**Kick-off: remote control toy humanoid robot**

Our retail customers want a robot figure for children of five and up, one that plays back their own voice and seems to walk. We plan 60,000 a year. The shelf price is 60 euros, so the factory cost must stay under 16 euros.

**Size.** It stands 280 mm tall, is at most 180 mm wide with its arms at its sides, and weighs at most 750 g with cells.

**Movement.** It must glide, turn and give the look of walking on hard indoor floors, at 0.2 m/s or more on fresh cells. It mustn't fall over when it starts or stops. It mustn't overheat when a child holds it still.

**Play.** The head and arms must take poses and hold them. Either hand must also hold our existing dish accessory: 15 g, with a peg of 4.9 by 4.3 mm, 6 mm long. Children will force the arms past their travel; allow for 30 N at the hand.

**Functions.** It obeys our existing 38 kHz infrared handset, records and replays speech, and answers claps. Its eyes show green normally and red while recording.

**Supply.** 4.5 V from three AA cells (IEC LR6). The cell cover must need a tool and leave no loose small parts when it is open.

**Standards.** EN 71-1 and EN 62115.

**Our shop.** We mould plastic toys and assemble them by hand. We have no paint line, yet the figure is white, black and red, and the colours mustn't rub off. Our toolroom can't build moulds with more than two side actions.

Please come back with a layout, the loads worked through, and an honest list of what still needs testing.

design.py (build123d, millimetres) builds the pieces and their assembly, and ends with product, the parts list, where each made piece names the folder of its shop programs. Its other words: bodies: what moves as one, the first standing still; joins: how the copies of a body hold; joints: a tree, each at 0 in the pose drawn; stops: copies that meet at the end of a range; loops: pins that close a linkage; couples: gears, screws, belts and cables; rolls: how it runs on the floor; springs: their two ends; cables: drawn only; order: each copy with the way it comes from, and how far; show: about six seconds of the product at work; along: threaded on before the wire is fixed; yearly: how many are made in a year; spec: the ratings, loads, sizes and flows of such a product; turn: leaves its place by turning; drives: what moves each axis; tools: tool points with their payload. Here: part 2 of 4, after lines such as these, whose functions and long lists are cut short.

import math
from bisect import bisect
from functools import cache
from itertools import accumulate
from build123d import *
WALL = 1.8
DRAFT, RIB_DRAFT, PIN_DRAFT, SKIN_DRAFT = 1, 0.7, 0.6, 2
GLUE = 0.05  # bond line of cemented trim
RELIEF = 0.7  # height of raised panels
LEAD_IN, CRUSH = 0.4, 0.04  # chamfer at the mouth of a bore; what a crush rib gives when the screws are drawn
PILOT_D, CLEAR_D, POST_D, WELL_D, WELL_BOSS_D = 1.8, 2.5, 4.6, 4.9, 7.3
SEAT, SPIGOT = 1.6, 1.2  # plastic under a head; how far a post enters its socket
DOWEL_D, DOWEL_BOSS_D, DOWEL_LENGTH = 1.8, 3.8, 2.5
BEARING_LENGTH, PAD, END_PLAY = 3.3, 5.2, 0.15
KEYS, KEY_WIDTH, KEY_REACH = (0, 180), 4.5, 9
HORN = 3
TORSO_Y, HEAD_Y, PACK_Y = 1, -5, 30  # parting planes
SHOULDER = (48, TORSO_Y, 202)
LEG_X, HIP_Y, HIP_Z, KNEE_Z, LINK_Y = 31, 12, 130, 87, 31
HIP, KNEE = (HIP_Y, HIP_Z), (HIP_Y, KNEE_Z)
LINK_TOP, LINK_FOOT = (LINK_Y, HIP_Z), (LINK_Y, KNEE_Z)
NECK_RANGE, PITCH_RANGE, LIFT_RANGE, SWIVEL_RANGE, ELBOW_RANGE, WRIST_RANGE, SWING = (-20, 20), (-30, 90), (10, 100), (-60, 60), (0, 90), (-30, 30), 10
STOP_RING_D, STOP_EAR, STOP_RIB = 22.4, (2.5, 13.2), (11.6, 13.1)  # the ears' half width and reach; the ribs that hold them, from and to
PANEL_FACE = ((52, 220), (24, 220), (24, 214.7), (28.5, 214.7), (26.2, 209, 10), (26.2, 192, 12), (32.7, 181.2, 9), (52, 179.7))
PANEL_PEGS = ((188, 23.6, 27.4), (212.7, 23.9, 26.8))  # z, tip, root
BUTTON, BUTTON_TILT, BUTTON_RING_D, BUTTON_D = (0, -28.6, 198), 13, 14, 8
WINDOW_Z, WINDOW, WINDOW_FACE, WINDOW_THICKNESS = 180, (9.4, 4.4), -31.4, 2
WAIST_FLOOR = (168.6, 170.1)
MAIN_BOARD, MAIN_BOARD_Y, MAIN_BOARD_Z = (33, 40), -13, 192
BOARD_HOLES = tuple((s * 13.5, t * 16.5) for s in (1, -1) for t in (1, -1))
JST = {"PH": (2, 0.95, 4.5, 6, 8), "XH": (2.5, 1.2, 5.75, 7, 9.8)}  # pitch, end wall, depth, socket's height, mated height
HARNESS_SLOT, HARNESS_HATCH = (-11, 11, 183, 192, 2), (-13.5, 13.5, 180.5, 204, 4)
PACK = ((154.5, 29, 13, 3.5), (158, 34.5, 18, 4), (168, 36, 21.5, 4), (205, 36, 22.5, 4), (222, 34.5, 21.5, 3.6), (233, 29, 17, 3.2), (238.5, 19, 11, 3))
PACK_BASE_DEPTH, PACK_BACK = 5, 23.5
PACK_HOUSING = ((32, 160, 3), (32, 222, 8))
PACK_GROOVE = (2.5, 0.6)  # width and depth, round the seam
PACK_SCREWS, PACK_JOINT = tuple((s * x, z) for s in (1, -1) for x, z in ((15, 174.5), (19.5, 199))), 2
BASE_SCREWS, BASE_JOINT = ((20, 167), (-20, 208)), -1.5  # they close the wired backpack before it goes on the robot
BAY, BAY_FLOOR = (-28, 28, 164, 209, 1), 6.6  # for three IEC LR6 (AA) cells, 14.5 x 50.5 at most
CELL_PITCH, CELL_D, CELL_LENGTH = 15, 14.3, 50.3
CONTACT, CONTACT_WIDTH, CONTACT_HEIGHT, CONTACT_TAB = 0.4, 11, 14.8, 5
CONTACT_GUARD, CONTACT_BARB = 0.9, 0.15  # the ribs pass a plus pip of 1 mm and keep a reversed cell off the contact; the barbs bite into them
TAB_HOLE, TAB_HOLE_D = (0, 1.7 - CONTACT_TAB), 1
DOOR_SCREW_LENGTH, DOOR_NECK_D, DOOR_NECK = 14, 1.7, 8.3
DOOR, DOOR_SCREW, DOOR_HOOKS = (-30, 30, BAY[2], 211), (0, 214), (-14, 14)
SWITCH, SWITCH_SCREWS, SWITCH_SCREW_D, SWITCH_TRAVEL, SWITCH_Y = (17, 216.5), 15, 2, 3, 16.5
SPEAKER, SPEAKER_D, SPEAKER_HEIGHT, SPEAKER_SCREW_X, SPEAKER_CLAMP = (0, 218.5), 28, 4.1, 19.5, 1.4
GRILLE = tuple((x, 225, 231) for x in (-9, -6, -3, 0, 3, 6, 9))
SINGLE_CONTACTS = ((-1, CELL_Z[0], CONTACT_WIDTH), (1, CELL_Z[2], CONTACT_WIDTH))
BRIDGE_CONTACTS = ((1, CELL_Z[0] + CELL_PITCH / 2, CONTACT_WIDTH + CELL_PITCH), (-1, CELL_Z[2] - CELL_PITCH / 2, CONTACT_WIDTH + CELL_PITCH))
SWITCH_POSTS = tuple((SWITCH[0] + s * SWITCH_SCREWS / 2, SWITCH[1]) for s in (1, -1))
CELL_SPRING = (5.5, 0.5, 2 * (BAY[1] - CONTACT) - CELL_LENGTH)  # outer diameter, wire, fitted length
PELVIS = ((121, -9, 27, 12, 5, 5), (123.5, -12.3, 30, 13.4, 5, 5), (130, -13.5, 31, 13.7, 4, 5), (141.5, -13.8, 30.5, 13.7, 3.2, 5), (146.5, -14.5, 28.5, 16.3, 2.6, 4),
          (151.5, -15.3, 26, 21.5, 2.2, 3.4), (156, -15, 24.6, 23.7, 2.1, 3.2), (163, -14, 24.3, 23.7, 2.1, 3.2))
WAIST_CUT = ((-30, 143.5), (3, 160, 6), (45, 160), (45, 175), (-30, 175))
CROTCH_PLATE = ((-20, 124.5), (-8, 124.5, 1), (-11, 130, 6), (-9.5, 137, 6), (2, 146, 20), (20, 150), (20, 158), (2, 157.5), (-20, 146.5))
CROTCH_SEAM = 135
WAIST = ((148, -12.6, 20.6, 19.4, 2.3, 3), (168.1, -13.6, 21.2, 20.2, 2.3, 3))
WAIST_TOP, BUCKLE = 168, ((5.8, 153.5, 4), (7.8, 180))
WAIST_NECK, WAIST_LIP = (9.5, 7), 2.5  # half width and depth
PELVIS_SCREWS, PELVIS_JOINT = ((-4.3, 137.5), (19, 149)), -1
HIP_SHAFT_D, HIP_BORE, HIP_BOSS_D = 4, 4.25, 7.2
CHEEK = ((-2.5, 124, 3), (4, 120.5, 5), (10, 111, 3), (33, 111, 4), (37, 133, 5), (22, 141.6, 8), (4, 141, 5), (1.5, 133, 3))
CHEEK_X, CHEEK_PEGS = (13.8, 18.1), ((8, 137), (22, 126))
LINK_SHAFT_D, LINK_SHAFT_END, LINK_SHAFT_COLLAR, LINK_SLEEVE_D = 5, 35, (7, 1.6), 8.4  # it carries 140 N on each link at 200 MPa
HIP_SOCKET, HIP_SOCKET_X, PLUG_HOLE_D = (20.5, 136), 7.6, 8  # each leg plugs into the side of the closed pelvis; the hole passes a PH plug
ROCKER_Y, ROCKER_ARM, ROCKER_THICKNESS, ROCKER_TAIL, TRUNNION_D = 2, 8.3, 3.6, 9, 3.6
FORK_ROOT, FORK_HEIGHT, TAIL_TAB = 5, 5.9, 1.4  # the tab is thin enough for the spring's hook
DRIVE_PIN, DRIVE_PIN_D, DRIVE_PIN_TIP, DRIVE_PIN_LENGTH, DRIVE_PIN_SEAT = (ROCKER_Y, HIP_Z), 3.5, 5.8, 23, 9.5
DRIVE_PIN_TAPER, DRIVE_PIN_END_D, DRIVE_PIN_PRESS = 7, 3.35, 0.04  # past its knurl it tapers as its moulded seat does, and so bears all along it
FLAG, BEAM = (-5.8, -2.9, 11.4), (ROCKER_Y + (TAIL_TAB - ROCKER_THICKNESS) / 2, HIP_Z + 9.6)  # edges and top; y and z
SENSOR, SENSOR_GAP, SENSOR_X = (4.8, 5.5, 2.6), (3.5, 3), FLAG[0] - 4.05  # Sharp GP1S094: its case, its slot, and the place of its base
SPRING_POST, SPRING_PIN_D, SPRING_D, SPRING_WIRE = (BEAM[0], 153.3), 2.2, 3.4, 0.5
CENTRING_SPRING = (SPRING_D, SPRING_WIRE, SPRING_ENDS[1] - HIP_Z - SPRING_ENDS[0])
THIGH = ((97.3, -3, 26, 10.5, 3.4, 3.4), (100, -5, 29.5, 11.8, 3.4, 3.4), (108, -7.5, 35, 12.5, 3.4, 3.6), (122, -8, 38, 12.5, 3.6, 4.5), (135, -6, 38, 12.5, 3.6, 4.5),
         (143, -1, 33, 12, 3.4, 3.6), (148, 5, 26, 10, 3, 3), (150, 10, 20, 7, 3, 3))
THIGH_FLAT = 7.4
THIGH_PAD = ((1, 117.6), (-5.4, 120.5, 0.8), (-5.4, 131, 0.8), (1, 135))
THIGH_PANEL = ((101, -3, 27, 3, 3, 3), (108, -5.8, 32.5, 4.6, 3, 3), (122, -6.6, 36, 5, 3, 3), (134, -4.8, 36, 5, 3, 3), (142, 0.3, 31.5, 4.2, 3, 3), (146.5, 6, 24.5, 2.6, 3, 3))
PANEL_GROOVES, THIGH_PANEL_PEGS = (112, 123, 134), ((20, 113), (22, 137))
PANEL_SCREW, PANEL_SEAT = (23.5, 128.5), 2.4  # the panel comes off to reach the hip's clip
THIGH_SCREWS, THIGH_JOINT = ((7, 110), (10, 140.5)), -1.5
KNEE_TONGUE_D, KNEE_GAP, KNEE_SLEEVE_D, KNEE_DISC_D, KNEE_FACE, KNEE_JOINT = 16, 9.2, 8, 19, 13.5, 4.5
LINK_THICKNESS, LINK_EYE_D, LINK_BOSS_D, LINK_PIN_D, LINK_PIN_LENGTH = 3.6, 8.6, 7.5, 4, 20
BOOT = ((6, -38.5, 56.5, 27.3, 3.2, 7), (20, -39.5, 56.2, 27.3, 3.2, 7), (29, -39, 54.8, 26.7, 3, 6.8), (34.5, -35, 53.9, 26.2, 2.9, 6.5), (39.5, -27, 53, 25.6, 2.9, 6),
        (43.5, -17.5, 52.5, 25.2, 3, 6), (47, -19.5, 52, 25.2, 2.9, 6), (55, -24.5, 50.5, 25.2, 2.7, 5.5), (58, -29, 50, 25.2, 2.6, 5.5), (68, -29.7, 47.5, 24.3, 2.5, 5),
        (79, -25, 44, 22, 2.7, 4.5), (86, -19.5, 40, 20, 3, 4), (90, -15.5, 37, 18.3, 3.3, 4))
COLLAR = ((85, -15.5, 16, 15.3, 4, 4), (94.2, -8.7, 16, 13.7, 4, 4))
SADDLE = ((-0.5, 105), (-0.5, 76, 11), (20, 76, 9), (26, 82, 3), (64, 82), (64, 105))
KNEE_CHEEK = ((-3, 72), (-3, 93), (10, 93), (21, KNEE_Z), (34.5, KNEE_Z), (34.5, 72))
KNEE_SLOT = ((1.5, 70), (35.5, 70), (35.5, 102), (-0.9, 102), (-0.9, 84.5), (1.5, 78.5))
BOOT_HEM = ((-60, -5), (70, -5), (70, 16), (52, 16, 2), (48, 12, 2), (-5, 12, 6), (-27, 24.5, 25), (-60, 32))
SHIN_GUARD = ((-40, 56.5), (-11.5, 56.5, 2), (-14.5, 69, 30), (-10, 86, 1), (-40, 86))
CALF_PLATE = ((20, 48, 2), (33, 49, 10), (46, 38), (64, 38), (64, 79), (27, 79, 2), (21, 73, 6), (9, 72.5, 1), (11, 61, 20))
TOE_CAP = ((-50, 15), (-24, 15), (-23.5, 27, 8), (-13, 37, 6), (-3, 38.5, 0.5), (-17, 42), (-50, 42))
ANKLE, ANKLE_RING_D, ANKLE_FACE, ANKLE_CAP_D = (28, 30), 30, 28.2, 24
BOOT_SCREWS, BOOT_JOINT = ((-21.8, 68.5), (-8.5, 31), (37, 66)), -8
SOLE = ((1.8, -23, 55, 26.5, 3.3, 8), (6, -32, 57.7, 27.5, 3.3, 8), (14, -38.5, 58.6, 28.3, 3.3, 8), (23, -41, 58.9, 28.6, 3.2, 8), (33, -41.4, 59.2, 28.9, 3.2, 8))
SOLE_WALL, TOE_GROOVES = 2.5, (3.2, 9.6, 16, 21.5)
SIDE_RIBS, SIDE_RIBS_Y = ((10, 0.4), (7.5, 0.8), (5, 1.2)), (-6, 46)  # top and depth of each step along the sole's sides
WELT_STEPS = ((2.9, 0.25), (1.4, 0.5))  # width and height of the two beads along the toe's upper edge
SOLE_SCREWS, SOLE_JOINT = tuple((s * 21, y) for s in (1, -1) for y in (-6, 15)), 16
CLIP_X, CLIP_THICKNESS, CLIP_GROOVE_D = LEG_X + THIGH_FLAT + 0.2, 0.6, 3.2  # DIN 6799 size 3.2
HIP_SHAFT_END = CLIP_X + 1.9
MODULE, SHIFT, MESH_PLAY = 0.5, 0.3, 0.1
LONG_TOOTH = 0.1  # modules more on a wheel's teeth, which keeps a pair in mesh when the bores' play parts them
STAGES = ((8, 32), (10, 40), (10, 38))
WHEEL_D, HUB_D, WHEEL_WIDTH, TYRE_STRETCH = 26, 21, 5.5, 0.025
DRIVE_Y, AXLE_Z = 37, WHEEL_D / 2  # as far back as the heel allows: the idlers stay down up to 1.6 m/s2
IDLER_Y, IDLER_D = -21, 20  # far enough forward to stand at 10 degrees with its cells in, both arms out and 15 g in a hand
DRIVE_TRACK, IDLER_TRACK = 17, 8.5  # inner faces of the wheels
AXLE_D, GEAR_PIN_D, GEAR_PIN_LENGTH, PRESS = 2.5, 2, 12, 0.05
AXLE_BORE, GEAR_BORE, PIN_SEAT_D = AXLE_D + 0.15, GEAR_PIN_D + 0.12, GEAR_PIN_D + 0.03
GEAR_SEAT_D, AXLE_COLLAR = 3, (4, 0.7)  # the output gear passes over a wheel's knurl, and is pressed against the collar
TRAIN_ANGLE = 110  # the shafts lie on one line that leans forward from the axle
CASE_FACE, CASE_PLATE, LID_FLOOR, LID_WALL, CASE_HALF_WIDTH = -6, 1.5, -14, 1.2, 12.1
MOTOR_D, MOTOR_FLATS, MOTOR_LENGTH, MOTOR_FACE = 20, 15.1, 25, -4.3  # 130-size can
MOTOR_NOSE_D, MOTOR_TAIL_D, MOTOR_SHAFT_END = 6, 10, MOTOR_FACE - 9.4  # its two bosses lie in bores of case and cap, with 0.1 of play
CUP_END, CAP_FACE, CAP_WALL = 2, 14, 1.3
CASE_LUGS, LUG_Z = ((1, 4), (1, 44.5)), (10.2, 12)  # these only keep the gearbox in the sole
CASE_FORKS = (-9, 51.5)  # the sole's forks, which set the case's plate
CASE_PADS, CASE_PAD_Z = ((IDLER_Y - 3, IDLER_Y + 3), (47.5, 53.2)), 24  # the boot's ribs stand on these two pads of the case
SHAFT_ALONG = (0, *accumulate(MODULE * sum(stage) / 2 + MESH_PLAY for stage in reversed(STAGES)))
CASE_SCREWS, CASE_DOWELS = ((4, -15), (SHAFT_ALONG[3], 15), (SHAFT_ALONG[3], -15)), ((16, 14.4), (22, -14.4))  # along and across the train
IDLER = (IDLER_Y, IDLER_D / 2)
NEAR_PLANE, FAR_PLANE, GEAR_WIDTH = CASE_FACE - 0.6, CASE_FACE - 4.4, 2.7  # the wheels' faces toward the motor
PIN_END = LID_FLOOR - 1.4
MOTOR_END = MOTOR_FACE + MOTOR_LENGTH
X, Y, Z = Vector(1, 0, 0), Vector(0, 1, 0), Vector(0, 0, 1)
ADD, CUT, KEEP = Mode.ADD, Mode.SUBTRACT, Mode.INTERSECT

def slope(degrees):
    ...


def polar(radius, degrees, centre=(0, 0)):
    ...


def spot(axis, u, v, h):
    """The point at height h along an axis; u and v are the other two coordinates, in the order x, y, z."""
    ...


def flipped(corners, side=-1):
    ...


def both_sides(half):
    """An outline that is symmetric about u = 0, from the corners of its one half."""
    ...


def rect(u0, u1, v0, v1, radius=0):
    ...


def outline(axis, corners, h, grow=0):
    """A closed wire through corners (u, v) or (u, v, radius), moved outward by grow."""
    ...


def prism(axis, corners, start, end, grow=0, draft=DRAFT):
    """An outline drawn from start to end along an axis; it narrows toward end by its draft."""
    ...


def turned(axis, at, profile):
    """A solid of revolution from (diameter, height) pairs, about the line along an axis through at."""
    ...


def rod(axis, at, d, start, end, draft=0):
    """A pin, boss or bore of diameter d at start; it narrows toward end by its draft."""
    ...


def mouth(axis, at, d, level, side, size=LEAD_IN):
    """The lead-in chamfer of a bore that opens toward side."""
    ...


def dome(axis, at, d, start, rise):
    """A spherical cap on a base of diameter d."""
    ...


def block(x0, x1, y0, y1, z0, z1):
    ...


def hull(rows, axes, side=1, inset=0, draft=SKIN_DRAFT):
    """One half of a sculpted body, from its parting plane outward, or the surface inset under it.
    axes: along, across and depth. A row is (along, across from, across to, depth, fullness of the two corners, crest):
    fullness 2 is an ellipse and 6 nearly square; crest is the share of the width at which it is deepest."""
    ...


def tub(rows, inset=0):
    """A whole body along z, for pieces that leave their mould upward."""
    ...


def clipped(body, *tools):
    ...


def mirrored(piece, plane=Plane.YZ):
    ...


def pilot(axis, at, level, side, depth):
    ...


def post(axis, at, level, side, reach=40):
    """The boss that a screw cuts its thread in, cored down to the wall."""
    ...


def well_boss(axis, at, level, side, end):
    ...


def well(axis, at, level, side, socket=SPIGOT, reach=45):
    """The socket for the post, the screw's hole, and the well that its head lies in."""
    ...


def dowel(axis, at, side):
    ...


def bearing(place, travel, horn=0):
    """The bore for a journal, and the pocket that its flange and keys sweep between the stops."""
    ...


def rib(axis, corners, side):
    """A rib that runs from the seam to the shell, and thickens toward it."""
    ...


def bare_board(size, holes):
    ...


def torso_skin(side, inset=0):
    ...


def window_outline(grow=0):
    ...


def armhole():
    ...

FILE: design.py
@cache
def make_side_panel_left():
    with BuildPart() as part:
        add([torso_skin(-1, 0.4), torso_skin(1, 0.4)])
        add(armhole(), mode=KEEP)
        add(prism("y", PANEL_FACE, -36, 36, draft=0), mode=CUT)
        add([turned("x", (0, z), [(2.4, tip), (2.9, tip + 0.4), (3, root)]) for z, tip, root in PANEL_PEGS])
        add(rod("x", (0, SHOULDER[2]), 2 * KEY_REACH + 0.3, 20, 32), mode=CUT)  # passes the keys; the stub behind it keeps the panel on
    return part.part


def make_button_ring():
    with BuildPart() as part:
        add(turned("y", (0, 0), [(BUTTON_RING_D - 1.35, 2.4), (BUTTON_RING_D + 0.05, -0.5), (BUTTON_RING_D - 1.2, -1.2), (BUTTON_D + 1.4, -1.8)]))
        add(turned("y", (0, 0), [(BUTTON_D + 2.1, 2.5), (BUTTON_D + 2.1, 0.6), (BUTTON_D + 0.1, 0.6), (BUTTON_D + 0.1, -2)]), mode=CUT)
    return part.part


def make_chest_button():
    return turned("y", (0, 0), [(BUTTON_D + 2, 1.7), (BUTTON_D + 2, 0.6), (BUTTON_D, 0.6), (BUTTON_D, -1.8), (BUTTON_D - 1, -2.2)])


def make_infrared_window():
    return prism("y", window_outline(), WINDOW_FACE + WINDOW_THICKNESS, WINDOW_FACE, draft=3)


def make_shoulder_stop():
    """A flat ring round the end of the shoulder's journal, whose keys sweep its two windows"""
    half, reach = STOP_EAR
    with BuildPart() as part:
        add([rod("z", (0, 0), STOP_RING_D, PAD + 0.25, PAD + HORN), prism("z", rect(-reach, reach, -half, half, 0.3), PAD + 0.25, PAD + HORN, draft=0)])
        add(bearing(Location(), PITCH_RANGE, HORN), mode=CUT)
    return part.part


def make_microphone_cup():
    return turned("z", (0, 0), [(8.3, 0), (8.3, 3.8)]).cut(turned("z", (0, 0), [(3.5, -1), (3.5, 1), (5.8, 1), (5.8, 4)]))


def make_main_board():
    return bare_board(MAIN_BOARD, BOARD_HOLES)


# ---------------------------------------------------------------- backpack, about its own seam
def pack_base_body(inset=0):
    return hull(tuple((z, -w, w, PACK_BASE_DEPTH, 6, 6) for z, w, _, _ in PACK), "zxy", -1, inset, 6)


def pack_base_holes():
    return [prism("y", rect(*HARNESS_SLOT), -6, -1, draft=0), *(rod("y", at, POST_D + 0.35, -6, -1) for at in PACK_SCREWS)]


@cache
def make_backpack_base():
    floor = WALL - PACK_BASE_DEPTH
    posts = [(s * SPEAKER_SCREW_X, SPEAKER[1]) for s in (1, -1)]
    with BuildPart() as part:
        add(pack_base_body())
        add(pack_base_body(WALL), mode=CUT)
        add([rod("y", SPEAKER, SPEAKER_D + 2.8, floor - 0.6, 0.6, DRAFT), *(rod("y", at, POST_D, 1, floor - 0.6, -RIB_DRAFT) for at in posts)])
        add(turned("y", SPEAKER, [(SPEAKER_D - 2.4, floor), (SPEAKER_D - 2.4, -1), (SPEAKER_D + 0.2, -1), (SPEAKER_D + 0.2, 1)]), mode=CUT)
        add(prism("y", rect(-2.5, 2.5, SPEAKER[1] - 17, SPEAKER[1] - 11), 1, floor), mode=CUT)  # lets the speaker's leads out
        add([well_boss("y", at, BASE_JOINT, -1, floor - 0.6) for at in BASE_SCREWS])
        add([*(pilot("y", at, 1, 1, 5.1) for at in posts), *(well("y", at, BASE_JOINT, -1, reach=5) for at in BASE_SCREWS)], mode=CUT)
        add(pack_base_holes(), mode=CUT)
    return part.part


def make_speaker_clamp():
    with BuildPart() as part:
        with BuildSketch():
            Circle(SPEAKER_D / 2 + 1)
            SlotCenterToCenter(2 * SPEAKER_SCREW_X, 6)
            Circle(SPEAKER_D / 2 - 1.8, mode=CUT)
            with Locations((SPEAKER_SCREW_X, 0), (-SPEAKER_SCREW_X, 0)):
                Circle(CLEAR_D / 2, mode=CUT)
        extrude(amount=SPEAKER_CLAMP)
    return part.part


def door_outline():
    x0, x1, z0, z1 = DOOR
    tab = DOOR_SCREW[1] + 3.6
    return [(x0, z0, 1), (x1, z0, 1), (x1, z1, 1), (4, z1, 1), (4, tab, 3), (-4, tab, 3), (-4, z1, 1), (x0, z1, 1)]


def pack_skin(inset=0):
    return hull(tuple((z, -w, w, depth, n, n) for z, w, depth, n in PACK), "zxy", 1, inset)


def pack_body(inset=0):
    (x, bottom, radius), top = PACK_HOUSING
    with BuildPart() as body:
        add(pack_skin(inset))
        add(prism("y", both_sides([(x, BAY[3] - 2 if inset else bottom, radius), top]), 7, PACK_BACK - inset, -inset, RIB_DRAFT))
        add(prism("y", rect(*BAY), BAY_FLOOR - inset, 30, inset, -PIN_DRAFT), mode=CUT)
        add(prism("y", door_outline(), PACK_BACK - WALL - inset, 30, inset + 0.2, -DRAFT), mode=CUT)
    return body.part


def grille():
    return [prism("y", rect(x - 0.7, x + 0.7, z0, z1, 0.6), 11, 25, draft=-PIN_DRAFT) for x, z0, z1 in GRILLE]


def hook_slots():
    return [prism("y", rect(x - 4.4, x + 4.4, BAY[2] - 2.4, BAY[2] + 0.6), 3, PACK_BACK - WALL, draft=PIN_DRAFT) for x in DOOR_HOOKS]


@cache
def make_backpack():
    wall, thread_start, screw_tip = BAY[1], PACK_BACK - DOOR_NECK, PACK_BACK - DOOR_SCREW_LENGTH
    groove, depth = PACK_GROOVE
    with BuildPart() as room:
        add(pack_body(WALL))
        add([well_boss("y", at, PACK_JOINT, 1, BAY_FLOOR) for at in PACK_SCREWS], mode=CUT)
        add([rod("y", DOOR_SCREW, POST_D, screw_tip - 2, 25, -DRAFT), prism("y", rect(-0.7, 0.7, BAY[3], DOOR_SCREW[1]), screw_tip - 1.5, 25, draft=-PIN_DRAFT)], mode=CUT)
        add([*(rod("y", at, POST_D, SWITCH_Y, 25, -RIB_DRAFT) for at in SWITCH_POSTS), *(rod("y", at, POST_D, -1, BAY_FLOOR, -RIB_DRAFT) for at in BASE_SCREWS)], mode=CUT)
    with BuildPart() as ribs:
        for s, z, width in SINGLE_CONTACTS + BRIDGE_CONTACTS:
            add([prism("y", rect(s * (wall - CONTACT - CONTACT_GUARD), s * (wall + 1), z + t * (width / 2 - 1), z + t * (width / 2 + 1.3)), BAY_FLOOR - 0.3, 19, draft=PIN_DRAFT) for t in (1, -1)])
    with BuildPart() as part:
        add(pack_body())
        add(room.part, mode=CUT)
        add(ribs.part)
        add([rod("y", at, POST_D - 0.04, BASE_JOINT, 0.5) for at in BASE_SCREWS])
        add(block(-40, 40, -0.5, groove, 150, 245).cut(pack_skin(depth).mirror(Plane.XZ.offset(-groove / 2)), block(-30, 30, -1, 3, 162, 215)), mode=CUT)
        add([prism("y", rect(s * (wall - CONTACT), s * (wall + 0.02), z - width / 2, z + width / 2), BAY_FLOOR, 23, draft=-PIN_DRAFT) for s, z, width in SINGLE_CONTACTS + BRIDGE_CONTACTS], mode=CUT)
        add([block(s * (wall - 1.1), s * wall, 3, BAY_FLOOR + 0.1, z - 1.7, z + 1.7) for s, z, _ in SINGLE_CONTACTS], mode=CUT)
        add([well("y", at, PACK_JOINT, 1, reach=BAY_FLOOR - PACK_JOINT + 0.1) for at in PACK_SCREWS], mode=CUT)
        add([rod("y", DOOR_SCREW, CLEAR_D + 0.3, PACK_BACK, thread_start, PIN_DRAFT), pilot("y", DOOR_SCREW, thread_start, 1, thread_start - screw_tip + 0.8)], mode=CUT)
        add([*(pilot("y", at, BASE_JOINT, -1, 7) for at in BASE_SCREWS), *(rod("y", at, 0.8 * SWITCH_SCREW_D, SWITCH_Y - 0.2, SWITCH_Y + 6.1, PIN_DRAFT) for at in SWITCH_POSTS), *hook_slots()], mode=CUT)
        add(prism("y", rect(SWITCH[0] - 3.5, SWITCH[0] + 3.5, SWITCH[1] - 1.9, SWITCH[1] + 1.9), 19, 25, draft=0), mode=CUT)
        add(grille(), mode=CUT)
    return part.part


def make_battery_door():
    inside = PACK_BACK - WALL
    with BuildPart() as part:
        add(prism("y", door_outline(), inside, PACK_BACK))
        for x in DOOR_HOOKS:
            add([block(x - 4, x + 4, inside - 1.6, inside - 0.2, BAY[2] - 1.6, BAY[2] + 2.2), block(x - 4, x + 4, inside - 0.3, inside + 0.3, BAY[2], BAY[2] + 2.2)])
        add(rod("y", DOOR_SCREW, DOOR_NECK_D + 0.2, 20, 25), mode=CUT)
        add([block(-6, 6, PACK_BACK - 0.4, 25, z, z + 1) for z in (201, 203.5, 206)], mode=CUT)  # thumb grip
    return part.part


def contact_outline(width, tab):
    """A contact in the flat: across the bay's wall, and up from its floor."""
    edge, lug = width / 2 - 0.2, [(1.6, -tab, 0.6), (1.6, 0)] if tab else []
    return both_sides([*lug, (edge, 0, 0.4), (edge, 1.6), (width / 2 + CONTACT_BARB, 2.8), (edge, 3), (edge, CONTACT_HEIGHT, 1)])


def make_end_contact():
    with BuildPart() as part:
        add(prism("z", contact_outline(CONTACT_WIDTH, CONTACT_TAB), 0, CONTACT, draft=0))
        add(rod("z", TAB_HOLE, TAB_HOLE_D, -1, 1), mode=CUT)
    return part.part


def make_bridge_contact():
    return prism("z", contact_outline(CONTACT_WIDTH + CELL_PITCH, 0), 0, CONTACT, draft=0)


def coil(outer, wire, length):
    return rod("z", (0, 0), outer, 0, length).cut(rod("z", (0, 0), outer - 2 * wire, -1, length + 1))


def make_cell_spring():
    return coil(*CELL_SPRING)


# ---------------------------------------------------------------- pelvis
def waist_neck(inset=0):
    width, depth = WAIST_NECK
    return prism("x", rect(TORSO_Y - depth, TORSO_Y + depth, 148, WAIST_FLOOR[1] + WALL + 3 * inset), 0, width - inset, -inset, RIB_DRAFT)


def pelvis_body(inset=0):
    width, depth = WAIST_NECK
    lip = WAIST_FLOOR[1] - CRUSH + slope(PIN_DRAFT) * (depth + WAIST_LIP)
    with BuildPart() as body:
        add(hull(PELVIS, "zyx", 1, inset))
        if not inset:
            add(clipped(hull(PELVIS, "zyx", 1, -0.5), prism("x", CROTCH_PLATE, -1, 30).cut(prism("x", rect(-25, 0, CROTCH_SEAM - 0.3, CROTCH_SEAM + 0.3), -2, 31, draft=-PIN_DRAFT))))
            add(rod("x", LINK_TOP, LINK_SLEEVE_D + 1.4, 0, CHEEK_X[0] - 0.1, DRAFT))
        add(prism("x", WAIST_CUT, -1, 30, inset, -RIB_DRAFT), mode=CUT)
        add(waist_neck(inset))
        if not inset:
            add(prism("x", rect(TORSO_Y - depth - WAIST_LIP, TORSO_Y + depth + WAIST_LIP, lip, WAIST_FLOOR[1] + WALL + 0.2), 0, width + WAIST_LIP, draft=PIN_DRAFT))
    return body.part


def pin_slot():
    return rect(ROCKER_Y - 2, ROCKER_Y + 2.1, HIP_Z - 3.8, HIP_Z + 3.8, 1.5)


def socket_outline(grow=0):
    """The outline of a hip's two-way socket, seen from the side."""
    pitch, end, depth, *_ = JST["PH"]
    (y, z), half = HIP_SOCKET, pitch + end + grow
    return rect(y - half, y + half, z - depth / 2 - grow, z + depth / 2 + grow)


def pelvis_holes():
    return [prism("x", pin_slot(), 10, 16, draft=0), *(rod("x", at, 3.1, 10, 16) for at in CHEEK_PEGS)]


def pelvis_half(bosses):
    collar, thickness = LINK_SHAFT_COLLAR
    with BuildPart() as room:
        add(pelvis_body(WALL))
        ribs = [rect(ROCKER_Y + s * 2.2, ROCKER_Y + s * 3.8, 119, 133) for s in (1, -1)]
        add([prism("x", rib, -1, 20, draft=-PIN_DRAFT) for rib in ribs], mode=CUT)
        add([rod("x", HIP, HIP_BOSS_D, 8.5, 20, -RIB_DRAFT), rod("x", SPRING_POST, SPRING_PIN_D + 2.2, 2, 30, -RIB_DRAFT), *bosses], mode=CUT)
        add([rod("x", LINK_TOP, LINK_SLEEVE_D + 0.6, -1, 20, -RIB_DRAFT), prism("x", socket_outline(1.2), HIP_SOCKET_X - 1.2, 20, draft=-DRAFT)], mode=CUT)
    with BuildPart() as part:
        add(pelvis_body())
        add(room.part, mode=CUT)
        add([rod("y", (0, HIP_Z), TRUNNION_D + 0.2, -3, 7), rod("x", HIP, HIP_SHAFT_D + 0.15, 15, 8, -PIN_DRAFT), *pelvis_holes()], mode=CUT)
        add(turned("x", LINK_TOP, [(collar + 0.3, -1), (collar + 0.3, thickness / 2 + 0.05), (LINK_SHAFT_D + 1, thickness / 2 + 0.05), (LINK_SHAFT_D + 0.35, 1.3), (LINK_SHAFT_D + 0.07, 14.5)]), mode=CUT)
        add([prism("x", socket_outline(-CRUSH / 2), HIP_SOCKET_X, HIP_SOCKET_X + 3, draft=0), prism("x", socket_outline(0.1), HIP_SOCKET_X + 3, 16, draft=-3)], mode=CUT)
        add(prism("x", socket_outline(-0.9), HIP_SOCKET_X - 2, HIP_SOCKET_X + 1, draft=0), mode=CUT)  # for the socket's pins and their leads
    return part.part


@cache
def make_pelvis_left():
    with BuildPart() as part:
        add(pelvis_half([well_boss("x", at, PELVIS_JOINT, 1, 30) for at in PELVIS_SCREWS]))
        add([well_boss("x", at, PELVIS_JOINT, 1, 0) for at in PELVIS_SCREWS])
        add([*(well("x", at, PELVIS_JOINT, 1) for at in PELVIS_SCREWS), rod("x", SPRING_POST, SPRING_PIN_D + 0.15, 1.8, 4.9)], mode=CUT)
    return part.part


@cache
def make_pelvis_right():
    (y, z), half, foot = BEAM, SENSOR[1] / 2, BEAM[1] - SENSOR[2] / 2
    cradle = prism("x", rect(y - half - 1.2, y + half + 1.2, foot - 1.2, z + 1.3), -SENSOR_X - 1.3, 20, draft=-PIN_DRAFT)
    seat = [prism("x", rect(y - half - GLUE + inset, y + half + GLUE - inset, foot - GLUE + inset, z + 3), 7, floor, draft=0) for inset, floor in ((0, -SENSOR_X), (0.7, 20))]
    with BuildPart() as part:
        add(pelvis_half([*(post("x", at, -PELVIS_JOINT, -1) for at in PELVIS_SCREWS), cradle.cut(*seat)]))
        add(turned("x", SPRING_POST, [(SPRING_PIN_D + 0.1, 2.5), (SPRING_PIN_D - 0.05, -4), (SPRING_PIN_D - 0.6, -4.4)]))  # the centring spring hooks on this pin
    return mirrored(part.part)


def waist_space():
    """The room between the pelvis's drafted deck and the torso's floor."""
    deck = Solid.make_loft([outline("x", WAIST_CUT, x, slope(RIB_DRAFT) * (abs(x) + 1)) for x in (-30, 0, 30)], ruled=True)
    return deck.cut(block(-40, 40, -40, 55, WAIST_TOP, 180))


@cache
def make_waist_band():
    with BuildPart() as part:
        add(tub(WAIST))
        add(clipped(tub(WAIST, -0.5), prism("y", both_sides(BUCKLE), 0, -20, draft=0)))
        add(tub(tuple((z + 3 * k, *rest) for k, (z, *rest) in zip((-1, 1), WAIST)), 1.6), mode=CUT)
        add(waist_space(), mode=KEEP)
    return part.part


def cheek_notch():
    return prism("x", pin_slot(), 13, 20, draft=-DRAFT)


@cache
def make_hip_cheek_left():
    inner, outer = CHEEK_X
    link_face = LEG_X - LINK_THICKNESS / 2 - 0.3
    with BuildPart() as part:
        add(prism("x", CHEEK, outer, inner, draft=3))
        add(prism("x", CHEEK, outer + 0.1, inner + WALL, -1.5, 3), mode=CUT)
        add(rod("x", HIP, HIP_BOSS_D + 0.6, inner + 1, outer + 0.15, RIB_DRAFT))
        add(rod("x", LINK_TOP, LINK_SLEEVE_D + 0.15, inner + 1, link_face, PIN_DRAFT))  # spaces the link, and ends the leg's swing
        add([turned("x", at, [(3, inner + 0.5), (3, inner - 1.9), (2.4, inner - 2.3)]) for at in CHEEK_PEGS])
        add([rod("x", HIP, HIP_SHAFT_D + 0.3, 13, 19, PIN_DRAFT), rod("x", LINK_TOP, LINK_SHAFT_D + 0.45, 13, link_face + 0.5, PIN_DRAFT), cheek_notch()], mode=CUT)
        add([mouth("x", HIP, HIP_SHAFT_D + 0.3, inner, -1), mouth("x", LINK_TOP, LINK_SHAFT_D + 0.45, inner, -1), prism("x", socket_outline(0.3), 13, inner + WALL + 0.1, draft=0)], mode=CUT)
    return part.part


def make_hip_rocker():
    """A see-saw with a fork at each end for a thigh's pin, a tail for the centring spring, and a flag for the sensor."""
    gap = DRIVE_PIN_D / 2 + 0.1
    prong = [(FORK_ROOT, gap + 0.9, 0.3), (ROCKER_ARM, gap - 0.03, 1.5), (ROCKER_ARM + 1.6, gap + 0.45, 0.3), (ROCKER_ARM + 1.4, 4.2, 0.8), (FORK_ROOT, FORK_HEIGHT, 1)]
    half = [*((x, -z, r) for x, z, r in reversed(prong)), *prong, (2.2, FORK_HEIGHT - 0.3, 1), (1.9, ROCKER_TAIL + 0.7, 1.6)]
    with BuildPart() as part:
        add(prism("y", both_sides(half), -ROCKER_THICKNESS / 2, ROCKER_THICKNESS / 2, draft=PIN_DRAFT))
        add(turned("y", (0, 0), [(TRUNNION_D - 0.8, -4.2), (TRUNNION_D, -3.8), (TRUNNION_D, 3.8), (TRUNNION_D - 0.8, 4.2)]))
        add(block(-3, 3, TAIL_TAB - ROCKER_THICKNESS / 2, 3, FORK_HEIGHT + 0.7, 12), mode=CUT)
        add(prism("y", rect(*FLAG[:2], FORK_HEIGHT - 1.5, FLAG[2], 0.4), -ROCKER_THICKNESS / 2, TAIL_TAB - ROCKER_THICKNESS / 2, draft=0))
        add(rod("y", (0, ROCKER_TAIL - 1), 1.4, -2, 2, PIN_DRAFT), mode=CUT)
    return part.part


def make_centring_spring():
    return coil(*CENTRING_SPRING)


def make_hip_shaft():
    groove = [(HIP_SHAFT_D, CLIP_X), (CLIP_GROOVE_D, CLIP_X), (CLIP_GROOVE_D, CLIP_X + CLIP_THICKNESS + 0.05), (HIP_SHAFT_D, CLIP_X + CLIP_THICKNESS + 0.05)]
    end = [*groove, (HIP_SHAFT_D, HIP_SHAFT_END - 0.3), (HIP_SHAFT_D - 0.6, HIP_SHAFT_END)]
    return turned("z", (0, 0), [*((d, -h) for d, h in reversed(end)), *end])


def link_shaft_profile():
    """Its collar is trapped between the halves of the pelvis."""
    collar, thickness = LINK_SHAFT_COLLAR
    end = [(collar, thickness / 2), (LINK_SHAFT_D, thickness / 2), (LINK_SHAFT_D, LINK_SHAFT_END - 0.8), (LINK_SHAFT_D - 1.4, LINK_SHAFT_END)]
    return [*((d, -h) for d, h in reversed(end)), *end]


def make_link_shaft():
    return turned("z", (0, 0), link_shaft_profile())


# ---------------------------------------------------------------- legs
def thigh_body(side, inset=0):
    with BuildPart() as body:
        add(hull(THIGH, "zyx", side, inset))
        tongue = rect(HIP_Y - KNEE_TONGUE_D / 2, HIP_Y + KNEE_TONGUE_D / 2, KNEE_Z - KNEE_TONGUE_D / 2, 104, KNEE_TONGUE_D / 2 - 0.1)
        add(prism("x", tongue, 0, side * (KNEE_GAP - 0.3 - inset), -inset))
        if side > 0:
            add(block(THIGH_FLAT - inset, 20, -20, 50, 96, 160), mode=CUT)
        elif not inset:
            add(clipped(hull(THIGH, "zyx", side, -RELIEF), prism("y", THIGH_PAD, 0, -12, draft=0)))
    return body.part


def link_slot(side):
    """The opening behind the knee for the link and the motor's leads."""
    return prism("x", rect(21.5, 40, 94, 116), -side, side * 3)


def link_guides():
    """A fence that holds the link's upper eye in line while the leg goes on, and two rails that keep it on its shaft."""
    eye, shaft, face = LINK_EYE_D / 2, LINK_SHAFT_D / 2, LINK_THICKNESS / 2 + 0.3
    spans = ((-eye - 1.8, -eye - 0.6, 0), (-eye - 1, -shaft - 0.6, face), (shaft + 0.3, 9, face))
    return [prism("x", rect(LINK_Y + front, LINK_Y + back, HIP_Z - 6, HIP_Z + 6), top, 20, draft=-PIN_DRAFT) for front, back, top in spans]

@cache
def make_thigh_outer_left():
    with BuildPart() as room:
        add(thigh_body(1, WALL))
        add([rod("x", HIP, HIP_BOSS_D, 0, 20, -RIB_DRAFT), rod("x", KNEE, 13, 0, 20, -RIB_DRAFT)], mode=CUT)
        add([rod("x", PANEL_SCREW, POST_D, 1.2, 20, -RIB_DRAFT), *(well_boss("x", at, THIGH_JOINT, 1, 20) for at in THIGH_SCREWS)], mode=CUT)
        add(link_guides(), mode=CUT)
    with BuildPart() as part:
        add(thigh_body(1))
        add(room.part, mode=CUT)
        add([well_boss("x", at, THIGH_JOINT, 1, 0) for at in THIGH_SCREWS])
        add([well("x", at, THIGH_JOINT, 1) for at in THIGH_SCREWS], mode=CUT)
        add([rod("x", HIP, HIP_BORE, 9, -1, -PIN_DRAFT), rod("x", KNEE, KNEE_SLEEVE_D - 0.4, 9, -1, -DRAFT), link_slot(1)], mode=CUT)
        add([pilot("x", PANEL_SCREW, THIGH_FLAT, 1, 6.6), *(rod("x", at, 3.2, THIGH_FLAT - 3, 20) for at in THIGH_PANEL_PEGS)], mode=CUT)
    return part.part


def thigh_holes():
    """The slot that the cheek's sleeve passes, whose ends stop the leg's swing, and the holes for the motor's plug and the hip shaft."""
    radius = LINK_SLEEVE_D / 2
    reach = (LINK_Y - HIP_Y) * math.sin(math.radians(SWING)) + radius
    return [prism("x", rect(LINK_Y - radius - 0.6, LINK_Y + radius + 0.3, HIP_Z - reach, HIP_Z + reach, radius - 0.4), -5, -15, -0.06, -PIN_DRAFT),
            rod("x", HIP_SOCKET, PLUG_HOLE_D, -8, -15), rod("x", HIP, HIP_BORE, -11.5, 1, -PIN_DRAFT), turned("x", HIP, [(HIP_BORE, -11.5), (HIP_BORE + 3, -13)])]


@cache
def make_thigh_inner_left():
    with BuildPart() as room:
        add(thigh_body(-1, WALL))
        add([rod("x", HIP, HIP_BOSS_D, 0, -20, -RIB_DRAFT), rod("x", KNEE, 13, 0, -20, -RIB_DRAFT)], mode=CUT)
        add([rod("x", DRIVE_PIN, 2 * DRIVE_PIN_D, -0.3, -20, -RIB_DRAFT), *(post("x", at, THIGH_JOINT, 1) for at in THIGH_SCREWS)], mode=CUT)
    with BuildPart() as part:
        add(thigh_body(-1))
        add(room.part, mode=CUT)
        add([rod("x", KNEE, KNEE_SLEEVE_D + 0.2, -9, 1, -PIN_DRAFT), link_slot(-1)], mode=CUT)
        seat = rod("x", DRIVE_PIN, DRIVE_PIN_END_D - DRIVE_PIN_PRESS, DRIVE_PIN_TIP + DRIVE_PIN_LENGTH - LEG_X, -15, -PIN_DRAFT)
        add([*thigh_holes(), seat], mode=CUT)
    return part.part


@cache
def make_thigh_panel_left():
    with BuildPart() as room:
        add(hull(THIGH_PANEL, "zyx", 1, 1.3))
    with BuildPart() as part:
        add(hull(THIGH_PANEL, "zyx", 1))
        grooves = Compound([prism("x", rect(-10, 40, z - 0.4, z + 0.4), 1, 8, draft=0) for z in PANEL_GROOVES])
        add(grooves.cut(hull(THIGH_PANEL, "zyx", 1, 0.3)), mode=CUT)
        add(room.part, mode=CUT)
        add([turned("x", at, [(2.4, -2.4), (2.95, -2), (3.1, 4.1)]) for at in THIGH_PANEL_PEGS])
        add(rod("x", PANEL_SCREW, WELL_BOSS_D, 0, 4.1, -DRAFT))
        add(turned("x", PANEL_SCREW, [(CLEAR_D, -1), (CLEAR_D, PANEL_SEAT), (WELL_D, PANEL_SEAT), (WELL_D + 0.1, 6)]), mode=CUT)
    return part.part


def make_leg_link():
    with BuildPart() as part:
        with BuildSketch(Plane.YZ.offset(-LINK_THICKNESS / 2)):
            with Locations(LINK_TOP, LINK_FOOT):
                Circle(LINK_EYE_D / 2)
            with Locations((LINK_Y, (HIP_Z + KNEE_Z) / 2)):
                Rectangle(5, HIP_Z - KNEE_Z)
        extrude(amount=LINK_THICKNESS, taper=DRAFT)
        for at, d in ((LINK_TOP, LINK_SHAFT_D + 0.2), (LINK_FOOT, LINK_PIN_D + 0.2)):
            add([rod("x", at, d, -3, 3), *(mouth("x", at, d, s * LINK_THICKNESS / 2, s, 0.5) for s in (1, -1))], mode=CUT)
    return part.part


@cache
def boot_body(inset=0):
    with BuildPart() as body:
        add(hull(BOOT, "zyx", 1, inset))
        if not inset:
            add(clipped(hull(BOOT, "zyx", 1, -RELIEF), *(prism("x", panel, -1, 32) for panel in (SHIN_GUARD, CALF_PLATE, TOE_CAP))))
        add(hull(COLLAR, "zyx", 1, inset))
        add(turned("x", ANKLE, [(ANKLE_RING_D + 7 - 2.4 * inset, 19), (ANKLE_RING_D - 1.5 * inset, ANKLE_FACE - 1.2 - inset), (ANKLE_RING_D - 3 - inset, ANKLE_FACE - inset)]))
        add(prism("x", SADDLE, -1, 35, inset, -DRAFT), mode=CUT)
    return body.part


def boot_openings():
    return [prism("x", BOOT_HEM, -1, 35, 0, -RIB_DRAFT), prism("x", KNEE_SLOT, -1, KNEE_GAP)]


def boot_half(bosses):
    """What the inner and the outer half share: the shell, the knee's cheek and disc, the link's boss, the lugs for the sole,
    and the toe's bulkhead and heel's shelf, which put the robot's weight on the gear case."""
    seat = CASE_PAD_Z - slope(PIN_DRAFT) * CASE_FACE
    with BuildPart() as room:
        add(boot_body(WALL))
        add(bosses, mode=CUT)
        add([rib("x", rect(IDLER_Y - 0.65, IDLER_Y + 0.65, seat, 43.5), 1), rib("x", rect(CASE_PADS[1][0] + 1, 60, seat, seat + 1.3), 1)], mode=CUT)
        for x, y in SOLE_SCREWS[:2]:
            lug = prism("x", rect(y - 2.1, y + 2.1, SOLE_JOINT + 0.06, SOLE_JOINT + 8.2), x - 2.3, 32, draft=-PIN_DRAFT)
            add(lug.cut(pilot("z", (x, y), SOLE_JOINT, -1, 7.2)), mode=CUT)
    with BuildPart() as part:
        add(boot_body())
        add(room.part, mode=CUT)
        add(boot_openings(), mode=CUT)
        add(clipped(prism("x", KNEE_CHEEK, KNEE_GAP, KNEE_GAP + 2, draft=0), prism("x", SADDLE, 5, 15, 1, 0)))
        add(turned("x", KNEE, [(KNEE_DISC_D, KNEE_GAP), (KNEE_DISC_D - 0.2, KNEE_FACE - 0.6), (KNEE_DISC_D - 1.4, KNEE_FACE), (11.5, KNEE_FACE), (11, KNEE_FACE - 0.4)]))
        add(turned("x", LINK_FOOT, [(LINK_BOSS_D - 0.3, LINK_THICKNESS / 2 + 0.3), (LINK_BOSS_D, KNEE_GAP + 1), (LINK_BOSS_D - 0.2, KNEE_FACE - 1), (LINK_BOSS_D - 1.2, KNEE_FACE - 0.5)]))
        add([rod("x", LINK_FOOT, LINK_PIN_D + 0.15, LINK_PIN_LENGTH / 2 + 0.3, 0, -PIN_DRAFT), mouth("x", LINK_FOOT, LINK_PIN_D + 0.3, LINK_THICKNESS / 2 + 0.3, -1)], mode=CUT)
        add(rod("x", KNEE, KNEE_DISC_D - 2 * WALL, KNEE_GAP - 0.1, KNEE_FACE - 2, 3).cut(rod("x", KNEE, KNEE_SLEEVE_D + 0.4, KNEE_GAP - 1, 20, -3)), mode=CUT)
    return part.part


@cache
def make_boot_outer_left():
    with BuildPart() as part:
        add(boot_half([post("x", at, -BOOT_JOINT, -1) for at in BOOT_SCREWS]))
        add(rod("x", KNEE, POST_D, KNEE_JOINT, KNEE_GAP + 1, -RIB_DRAFT))
        add([pilot("x", KNEE, KNEE_JOINT, -1, 7.2), rod("x", ANKLE, 8.2, 24, 32)], mode=CUT)
    return part.part


@cache
def make_boot_inner_right():
    with BuildPart() as part:
        add(boot_half([well_boss("x", at, BOOT_JOINT, 1, 35) for at in BOOT_SCREWS]))
        add([well_boss("x", at, BOOT_JOINT, 1, 0) for at in BOOT_SCREWS])
        add(rod("x", KNEE, KNEE_SLEEVE_D, KNEE_GAP, 0.2 - KNEE_GAP, DRAFT))
        add([*(well("x", at, BOOT_JOINT, 1) for at in BOOT_SCREWS), well("x", KNEE, -KNEE_JOINT, 1, KNEE_GAP - KNEE_JOINT)], mode=CUT)
        add([rod("x", ANKLE, d + 1.6, ANKLE_FACE - 0.4, 32).cut(rod("x", ANKLE, d, 20, 35)) for d in (ANKLE_CAP_D - 1.6, 12)], mode=CUT)
    return part.part


def make_ankle_cap():
    with BuildPart() as part:
        add([rod("x", (0, 0), ANKLE_CAP_D, 0, 0.8), dome("x", (0, 0), ANKLE_CAP_D, 0.8, 3.6)])
        add(turned("x", (0, 0), [(11, 3), (11, 4), (9, 4.6), (6, 4.6), (5, 5)]))
        add(dome("x", (0, 0), ANKLE_CAP_D - 4, 0, 2.8), mode=CUT)
        add(turned("x", (0, 0), [(7.3, -2.4), (7.95, -1.9), (8.1, 3)]))
        add(rod("x", (0, 0), 5.4, -3, 2.6, DRAFT), mode=CUT)
    return part.part


def sole_space(drop=0):
    return prism("x", BOOT_HEM, -35, 35, -drop, 0)


def sole_windows():
    """Openings in the sole's floor: the four wheels, and the belly of the gear case."""
    wheels = [rect(s * (track - 0.6), s * (track + WHEEL_WIDTH + 0.5), y - reach, y + reach, 0.5)
              for s in (1, -1) for track, y, reach in ((DRIVE_TRACK, DRIVE_Y, 11.6), (IDLER_TRACK, IDLER_Y, 10.3))]
    belly = rect(-DRIVE_TRACK - 1, CASE_FACE + CASE_PLATE + 0.5, DRIVE_Y - 10, DRIVE_Y + 9, 0.5)
    return prism("z", belly, 0, 9, draft=-DRAFT).fuse(*(prism("z", window, 0, 12, draft=-DRAFT) for window in wheels)).solids()


@cache
def make_sole():
    gap = CASE_PLATE / 2 + 0.05
    prong = [(gap - 0.06, 3.5), (gap + 1.9, 3.5), (gap + 1.4, 9.6), (gap + 0.6, 9.6), (gap, 8.8)]
    with BuildPart() as room:
        add(tub(SOLE, SOLE_WALL))
    with BuildPart() as tread:  # grooves in the toe bumper
        add([prism("z", rect(s * x - 0.7, s * x + 0.7, -50, -26.5 if x < 20 else -17), 0, 21.5 if x < 20 else 16, draft=PIN_DRAFT) for s in (1, -1) for x in TOE_GROOVES])
        add(tub(SOLE, 0.6), mode=CUT)
    with BuildPart() as part:
        add(tub(SOLE))
        add(tread.part, mode=CUT)
        for width, height in WELT_STEPS:
            add(tub(SOLE, -height).cut(sole_space(width), block(-40, 40, SIDE_RIBS_Y[0] - 4, 80, -10, 40), block(-40, 40, -70, 0, -10, 5)))
        for top, depth in SIDE_RIBS:
            add(Compound([prism("z", rect(s * 22, s * 34, *SIDE_RIBS_Y), 0, top, -depth, 6) for s in (1, -1)]).cut(tub(SOLE, depth)), mode=CUT)
        add(room.part, mode=CUT)
        add(sole_space(), mode=KEEP)
        add([rod("z", at, WELL_BOSS_D - 0.1, SOLE_JOINT, 3.5, -RIB_DRAFT) for at in SOLE_SCREWS])
        add([rod("z", at, POST_D, LUG_Z[0], 3.5, -RIB_DRAFT) for at in CASE_LUGS])
        add([prism("y", flipped(prong, s), y - 1, y + 1, draft=0).moved(Pos(CASE_FACE + CASE_PLATE / 2, 0, 0)) for s in (1, -1) for y in CASE_FORKS])
        add([turned("z", at, [(WELL_D + 0.35, 0), (WELL_D, SOLE_JOINT - SEAT), (CLEAR_D, SOLE_JOINT - SEAT), (CLEAR_D, SOLE_JOINT + 1)]) for at in SOLE_SCREWS], mode=CUT)
        add([*(pilot("z", at, LUG_Z[0], 1, 6.8) for at in CASE_LUGS), *sole_windows()], mode=CUT)
    return part.part


# ---------------------------------------------------------------- foot drive, in the boot's frame
def on_train(along, across=0):
    return polar(across, TRAIN_ANGLE - 90, polar(along, TRAIN_ANGLE, (DRIVE_Y, AXLE_Z)))


AXLE, SECOND, FIRST, MOTOR = (on_train(along) for along in SHAFT_ALONG)


def train_rect(half_width, start, end, foot_radius, head_radius):
    return [(*on_train(along, s * half_width), radius) for along, s, radius in ((start, -1, foot_radius), (start, 1, foot_radius), (end, 1, head_radius), (end, -1, head_radius))]


CASE_OUTLINE = train_rect(CASE_HALF_WIDTH, -11.6, SHAFT_ALONG[3] + 9.8, CASE_HALF_WIDTH - 0.1, 4)
CASE_EARS, LID_DOWELS = (tuple(on_train(*at) for at in places) for places in (CASE_SCREWS, CASE_DOWELS))
CAP_EARS = CASE_EARS[1:]


def teeth(count, shift, start, end):
    """A 20 degree involute spur gear along x. A wheel has a tooth toward +y, and a pinion, whose profile is shifted out, a gap."""
    pressure = math.radians(20)
    pitch = MODULE * count / 2
    base, root, tip = pitch * math.cos(pressure), pitch - MODULE * (1.25 - shift), pitch + MODULE * (1 + shift + (shift < 0) * LONG_TOOTH)
    involute = lambda angle: math.tan(angle) - angle
    half = lambda r: math.degrees((math.pi / 2 + 2 * shift * math.tan(pressure) - 0.03) / count + involute(pressure) - involute(math.acos(min(base / r, 1))))
    foot = max(root, base)
    point = lambda r, angle: spot("x", *polar(r, angle), start)
    edges = []
    for k in range(count):
        middle = 360 * (k + 0.5 * (shift > 0)) / count
        rise, fall = ([point(r, middle + s * half(r)) for r in (foot, (foot + tip) / 2, tip)[::-s]] for s in (-1, 1))
        before, after = point(root, middle - half(root)), point(root, middle + half(root))
        edges += [Edge.make_line(before, rise[0]), Edge.make_line(fall[2], after)] if foot > root else []
        edges += [Edge.make_three_point_arc(*rise), Edge.make_line(rise[2], fall[0]), Edge.make_three_point_arc(*fall), Edge.make_line(after, point(root, middle + 360 / count - half(root)))]
    return Solid.extrude(Face(Wire(edges)), X * (end - start))


def make_motor_pinion():
    """It is pressed on until the shaft meets the floor of its bore."""
    face = NEAR_PLANE + 0.3
    with BuildPart() as part:
        add(teeth(STAGES[0][0], SHIFT, face, MOTOR_SHAFT_END - 0.6))
        add([rod("x", (0, 0), 2 - PRESS, 0, MOTOR_SHAFT_END), mouth("x", (0, 0), 2 - PRESS, face, 1, 0.3)], mode=CUT)
    return part.part


def make_first_gear():
    with BuildPart() as part:
        add(teeth(STAGES[0][1], -SHIFT, NEAR_PLANE, NEAR_PLANE - GEAR_WIDTH))
        add(teeth(STAGES[1][0], SHIFT, NEAR_PLANE - GEAR_WIDTH, LID_FLOOR + 0.2))
        add(rod("x", (0, 0), 4.4, NEAR_PLANE, CASE_FACE - 0.2))
        add([rod("x", (0, 0), GEAR_BORE, LID_FLOOR, CASE_FACE, -PIN_DRAFT), mouth("x", (0, 0), GEAR_BORE + 0.15, CASE_FACE - 0.2, 1, 0.3)], mode=CUT)
    return part.part


def make_second_gear():
    with BuildPart() as part:
        add(teeth(STAGES[1][1], -SHIFT, FAR_PLANE, FAR_PLANE - GEAR_WIDTH))
        add(teeth(STAGES[2][0], SHIFT, FAR_PLANE, CASE_FACE - 0.2))
        add(rod("x", (0, 0), 4.4, FAR_PLANE - GEAR_WIDTH, LID_FLOOR + 0.2))
        add([rod("x", (0, 0), GEAR_BORE, CASE_FACE, LID_FLOOR, -PIN_DRAFT), mouth("x", (0, 0), GEAR_BORE, CASE_FACE - 0.2, 1, 0.3)], mode=CUT)
    return part.part


GEAR_SEAT = (NEAR_PLANE - 3.2, CASE_FACE - 0.2 - AXLE_COLLAR[1])


def make_output_gear():
    end, shoulder = GEAR_SEAT
    with BuildPart() as part:
        add(teeth(STAGES[2][1], -SHIFT, NEAR_PLANE, end))
        add([rod("x", (0, 0), GEAR_SEAT_D - PRESS, 0, -15), rod("x", (0, 0), AXLE_COLLAR[0] + 0.3, 0, shoulder), mouth("x", (0, 0), GEAR_SEAT_D - PRESS, shoulder, 1, 0.3)], mode=CUT)
    return part.part


def motor_shape(grow, start, end, draft=0):
    """The motor's can, round with two flats that face along the train."""
    flats = train_rect(15, SHAFT_ALONG[3] - MOTOR_FLATS / 2, SHAFT_ALONG[3] + MOTOR_FLATS / 2, 0, 0)
    over = math.copysign(1, end - start)
    return clipped(rod("x", MOTOR, MOTOR_D + 2 * grow, start, end, draft), prism("x", flats, start - over, end + over, grow + slope(draft), draft))


MOTOR_TAGS = tuple(on_train(SHAFT_ALONG[3] + MOTOR_FLATS / 2 + 1.6, s * 2.5) for s in (1, -1))


def ear(at, start, end, d=7.4):
    """A round ear beside the train, with a broad root toward it."""
    along, across = at
    root = [(*on_train(along + a, c), 0) for a, c in ((-d / 2 + 0.3, across), (d / 2 - 0.3, across), (d / 2 + 0.3, math.copysign(9, across)), (-d / 2 - 0.3, math.copysign(9, across)))]
    return [rod("x", on_train(*at), d, start, end), prism("x", root, start, end, draft=0)]


def pad_section(span, stem, foot):
    """A pad for the boot's rib, on a stem."""
    (front, back), top = span, CASE_PAD_Z
    return [(front, top), (front, top - 1.6), (stem - 0.8, top - 1.6), (stem - 0.8, foot), (stem + 0.8, foot), (stem + 0.8, top - 1.6), (back, top - 1.6), (back, top)]


@cache
def make_gear_case():
    back, reach = CASE_FACE + CASE_PLATE, IDLER_TRACK - 0.3
    (toe, toe_back), (heel_front, heel) = CASE_PADS
    chassis = [(IDLER_Y - 4, IDLER[1] - 3.7, 3.3), (heel, AXLE_Z - 5.5, 0.5), (heel, CASE_PAD_Z), (36, CASE_PAD_Z), (30, AXLE_Z + 14), (toe_back + 6, CASE_PAD_Z - 4), (toe_back, CASE_PAD_Z), (IDLER_Y - 4, CASE_PAD_Z)]
    pads = [pad_section(CASE_PADS[0], IDLER_Y, IDLER[1] + 2), pad_section(CASE_PADS[1], heel - 2, LUG_Z[0])]
    with BuildPart() as part:
        add([prism("x", CASE_OUTLINE, CASE_FACE, back), prism("x", chassis, CASE_FACE, back)])
        add([*(solid for at in CASE_SCREWS for solid in ear(at, CASE_FACE, back)), *(solid for at in CASE_DOWELS for solid in ear(at, CASE_FACE, back, 4.6))])
        add([*(prism("x", pad, back - 0.5, reach, -0.04, PIN_DRAFT) for pad in pads), prism("x", pads[0], CASE_FACE, -reach, -0.04, PIN_DRAFT)])
        add([motor_shape(1.6, back - 0.5, CUP_END, PIN_DRAFT), prism("x", train_rect(CASE_SCREWS[1][1], SHAFT_ALONG[3] - 0.7, SHAFT_ALONG[3] + 0.7, 0, 0), back - 0.5, CUP_END - 0.5, draft=PIN_DRAFT)])
        add([rod("x", at, POST_D + 0.2, back - 0.5, back + height, RIB_DRAFT) for at, height in ((CASE_EARS[0], 6.6), (FIRST, 2.4), (SECOND, 2.4))])
        add([rod("x", at, POST_D, CAP_FACE, back - 0.5, -PIN_DRAFT) for at in CAP_EARS])
        add([rod("x", AXLE, 5.8, back - 0.5, DRIVE_TRACK - 0.3, RIB_DRAFT), rod("x", IDLER, 5.8, back - 0.5, reach, RIB_DRAFT), rod("x", IDLER, 5.8, CASE_FACE, -reach, RIB_DRAFT)])
        add([dowel("x", at, 1).moved(Pos(CASE_FACE, 0, 0)) for at in LID_DOWELS])
        for x, y in CASE_LUGS:  # feet, slotted for their screws
            add(prism("x", rect(y - 4, y + 4, LUG_Z[0] - 0.06, LUG_Z[1] + 0.06), back - 0.5, x + 3, draft=PIN_DRAFT))
            add(prism("x", rect(y - CLEAR_D / 2, y + CLEAR_D / 2, 5, 15), x - CLEAR_D / 2, x + 4, draft=-PIN_DRAFT), mode=CUT)
        add(motor_shape(0.3, CUP_END + 1, MOTOR_FACE, DRAFT), mode=CUT)
        add([rod("x", MOTOR, MOTOR_NOSE_D + 0.1, CASE_FACE - 1, 0), mouth("x", MOTOR, MOTOR_NOSE_D + 0.1, MOTOR_FACE, 1)], mode=CUT)
        add([rod("x", AXLE, AXLE_BORE, DRIVE_TRACK, CASE_FACE - 1, -PIN_DRAFT), rod("x", IDLER, AXLE_BORE, IDLER_TRACK, -IDLER_TRACK, -PIN_DRAFT)], mode=CUT)
        add([mouth("x", AXLE, AXLE_BORE + 0.45, CASE_FACE, -1, 0.3), mouth("x", IDLER, AXLE_BORE + 0.35, -reach, -1, 0.3)], mode=CUT)
        add([cut for at in (FIRST, SECOND) for cut in (rod("x", at, PIN_SEAT_D, CASE_FACE - 1, PIN_END + GEAR_PIN_LENGTH + 0.2), mouth("x", at, PIN_SEAT_D, CASE_FACE, -1, 0.3))], mode=CUT)
        add([pilot("x", CASE_EARS[0], CASE_FACE, -1, 7), *(pilot("x", at, level, side, 9.4) for at in CAP_EARS for level, side in ((CASE_FACE, -1), (CAP_FACE, 1)))], mode=CUT)
    return part.part


@cache
def make_gear_lid():
    outside, ears = LID_FLOOR - LID_WALL, CASE_FACE - SEAT
    with BuildPart() as part:
        add(prism("x", CASE_OUTLINE, CASE_FACE, outside, draft=RIB_DRAFT))
        add([*(solid for at in CASE_SCREWS for solid in ear(at, CASE_FACE, ears)), *(solid for at in CASE_DOWELS for solid in ear(at, CASE_FACE, ears, 4.6))])
        add(prism("x", CASE_OUTLINE, CASE_FACE + 0.1, LID_FLOOR, -LID_WALL, RIB_DRAFT), mode=CUT)
        add([rod("x", at, d, outside + 0.2, end) for at, d, end in ((FIRST, 4.6, PIN_END - 0.9), (SECOND, 4.6, PIN_END - 0.9), (MOTOR, 8.6, PIN_END - 0.9), (AXLE, 4.6, 0.3 - DRIVE_TRACK))])
        add([rod("x", MOTOR, 6.3, MOTOR_SHAFT_END - 1.4, -10), rod("x", AXLE, AXLE_BORE, -18, -10), *(rod("x", at, PIN_SEAT_D, PIN_END, -10) for at in (FIRST, SECOND))], mode=CUT)
        add([mouth("x", at, d, LID_FLOOR, 1) for at, d in ((AXLE, AXLE_BORE), (FIRST, PIN_SEAT_D), (SECOND, PIN_SEAT_D))], mode=CUT)
        add([*(rod("x", at, CLEAR_D, 0, -10) for at in CASE_EARS), *(rod("x", at, DOWEL_D + 0.08, 0, -10) for at in LID_DOWELS)], mode=CUT)
        add([mouth("x", at, DOWEL_D + 0.08, CASE_FACE, 1, 0.3) for at in LID_DOWELS], mode=CUT)
    return part.part


def tag_window():
    """The gap in the cap for the motor's tags and capacitor, open from end to end."""
    return prism("x", train_rect(5, SHAFT_ALONG[3] + 6.6, SHAFT_ALONG[3] + 12, 0.5, 0.5), CAP_FACE - 1, MOTOR_END + 3, draft=-DRAFT)
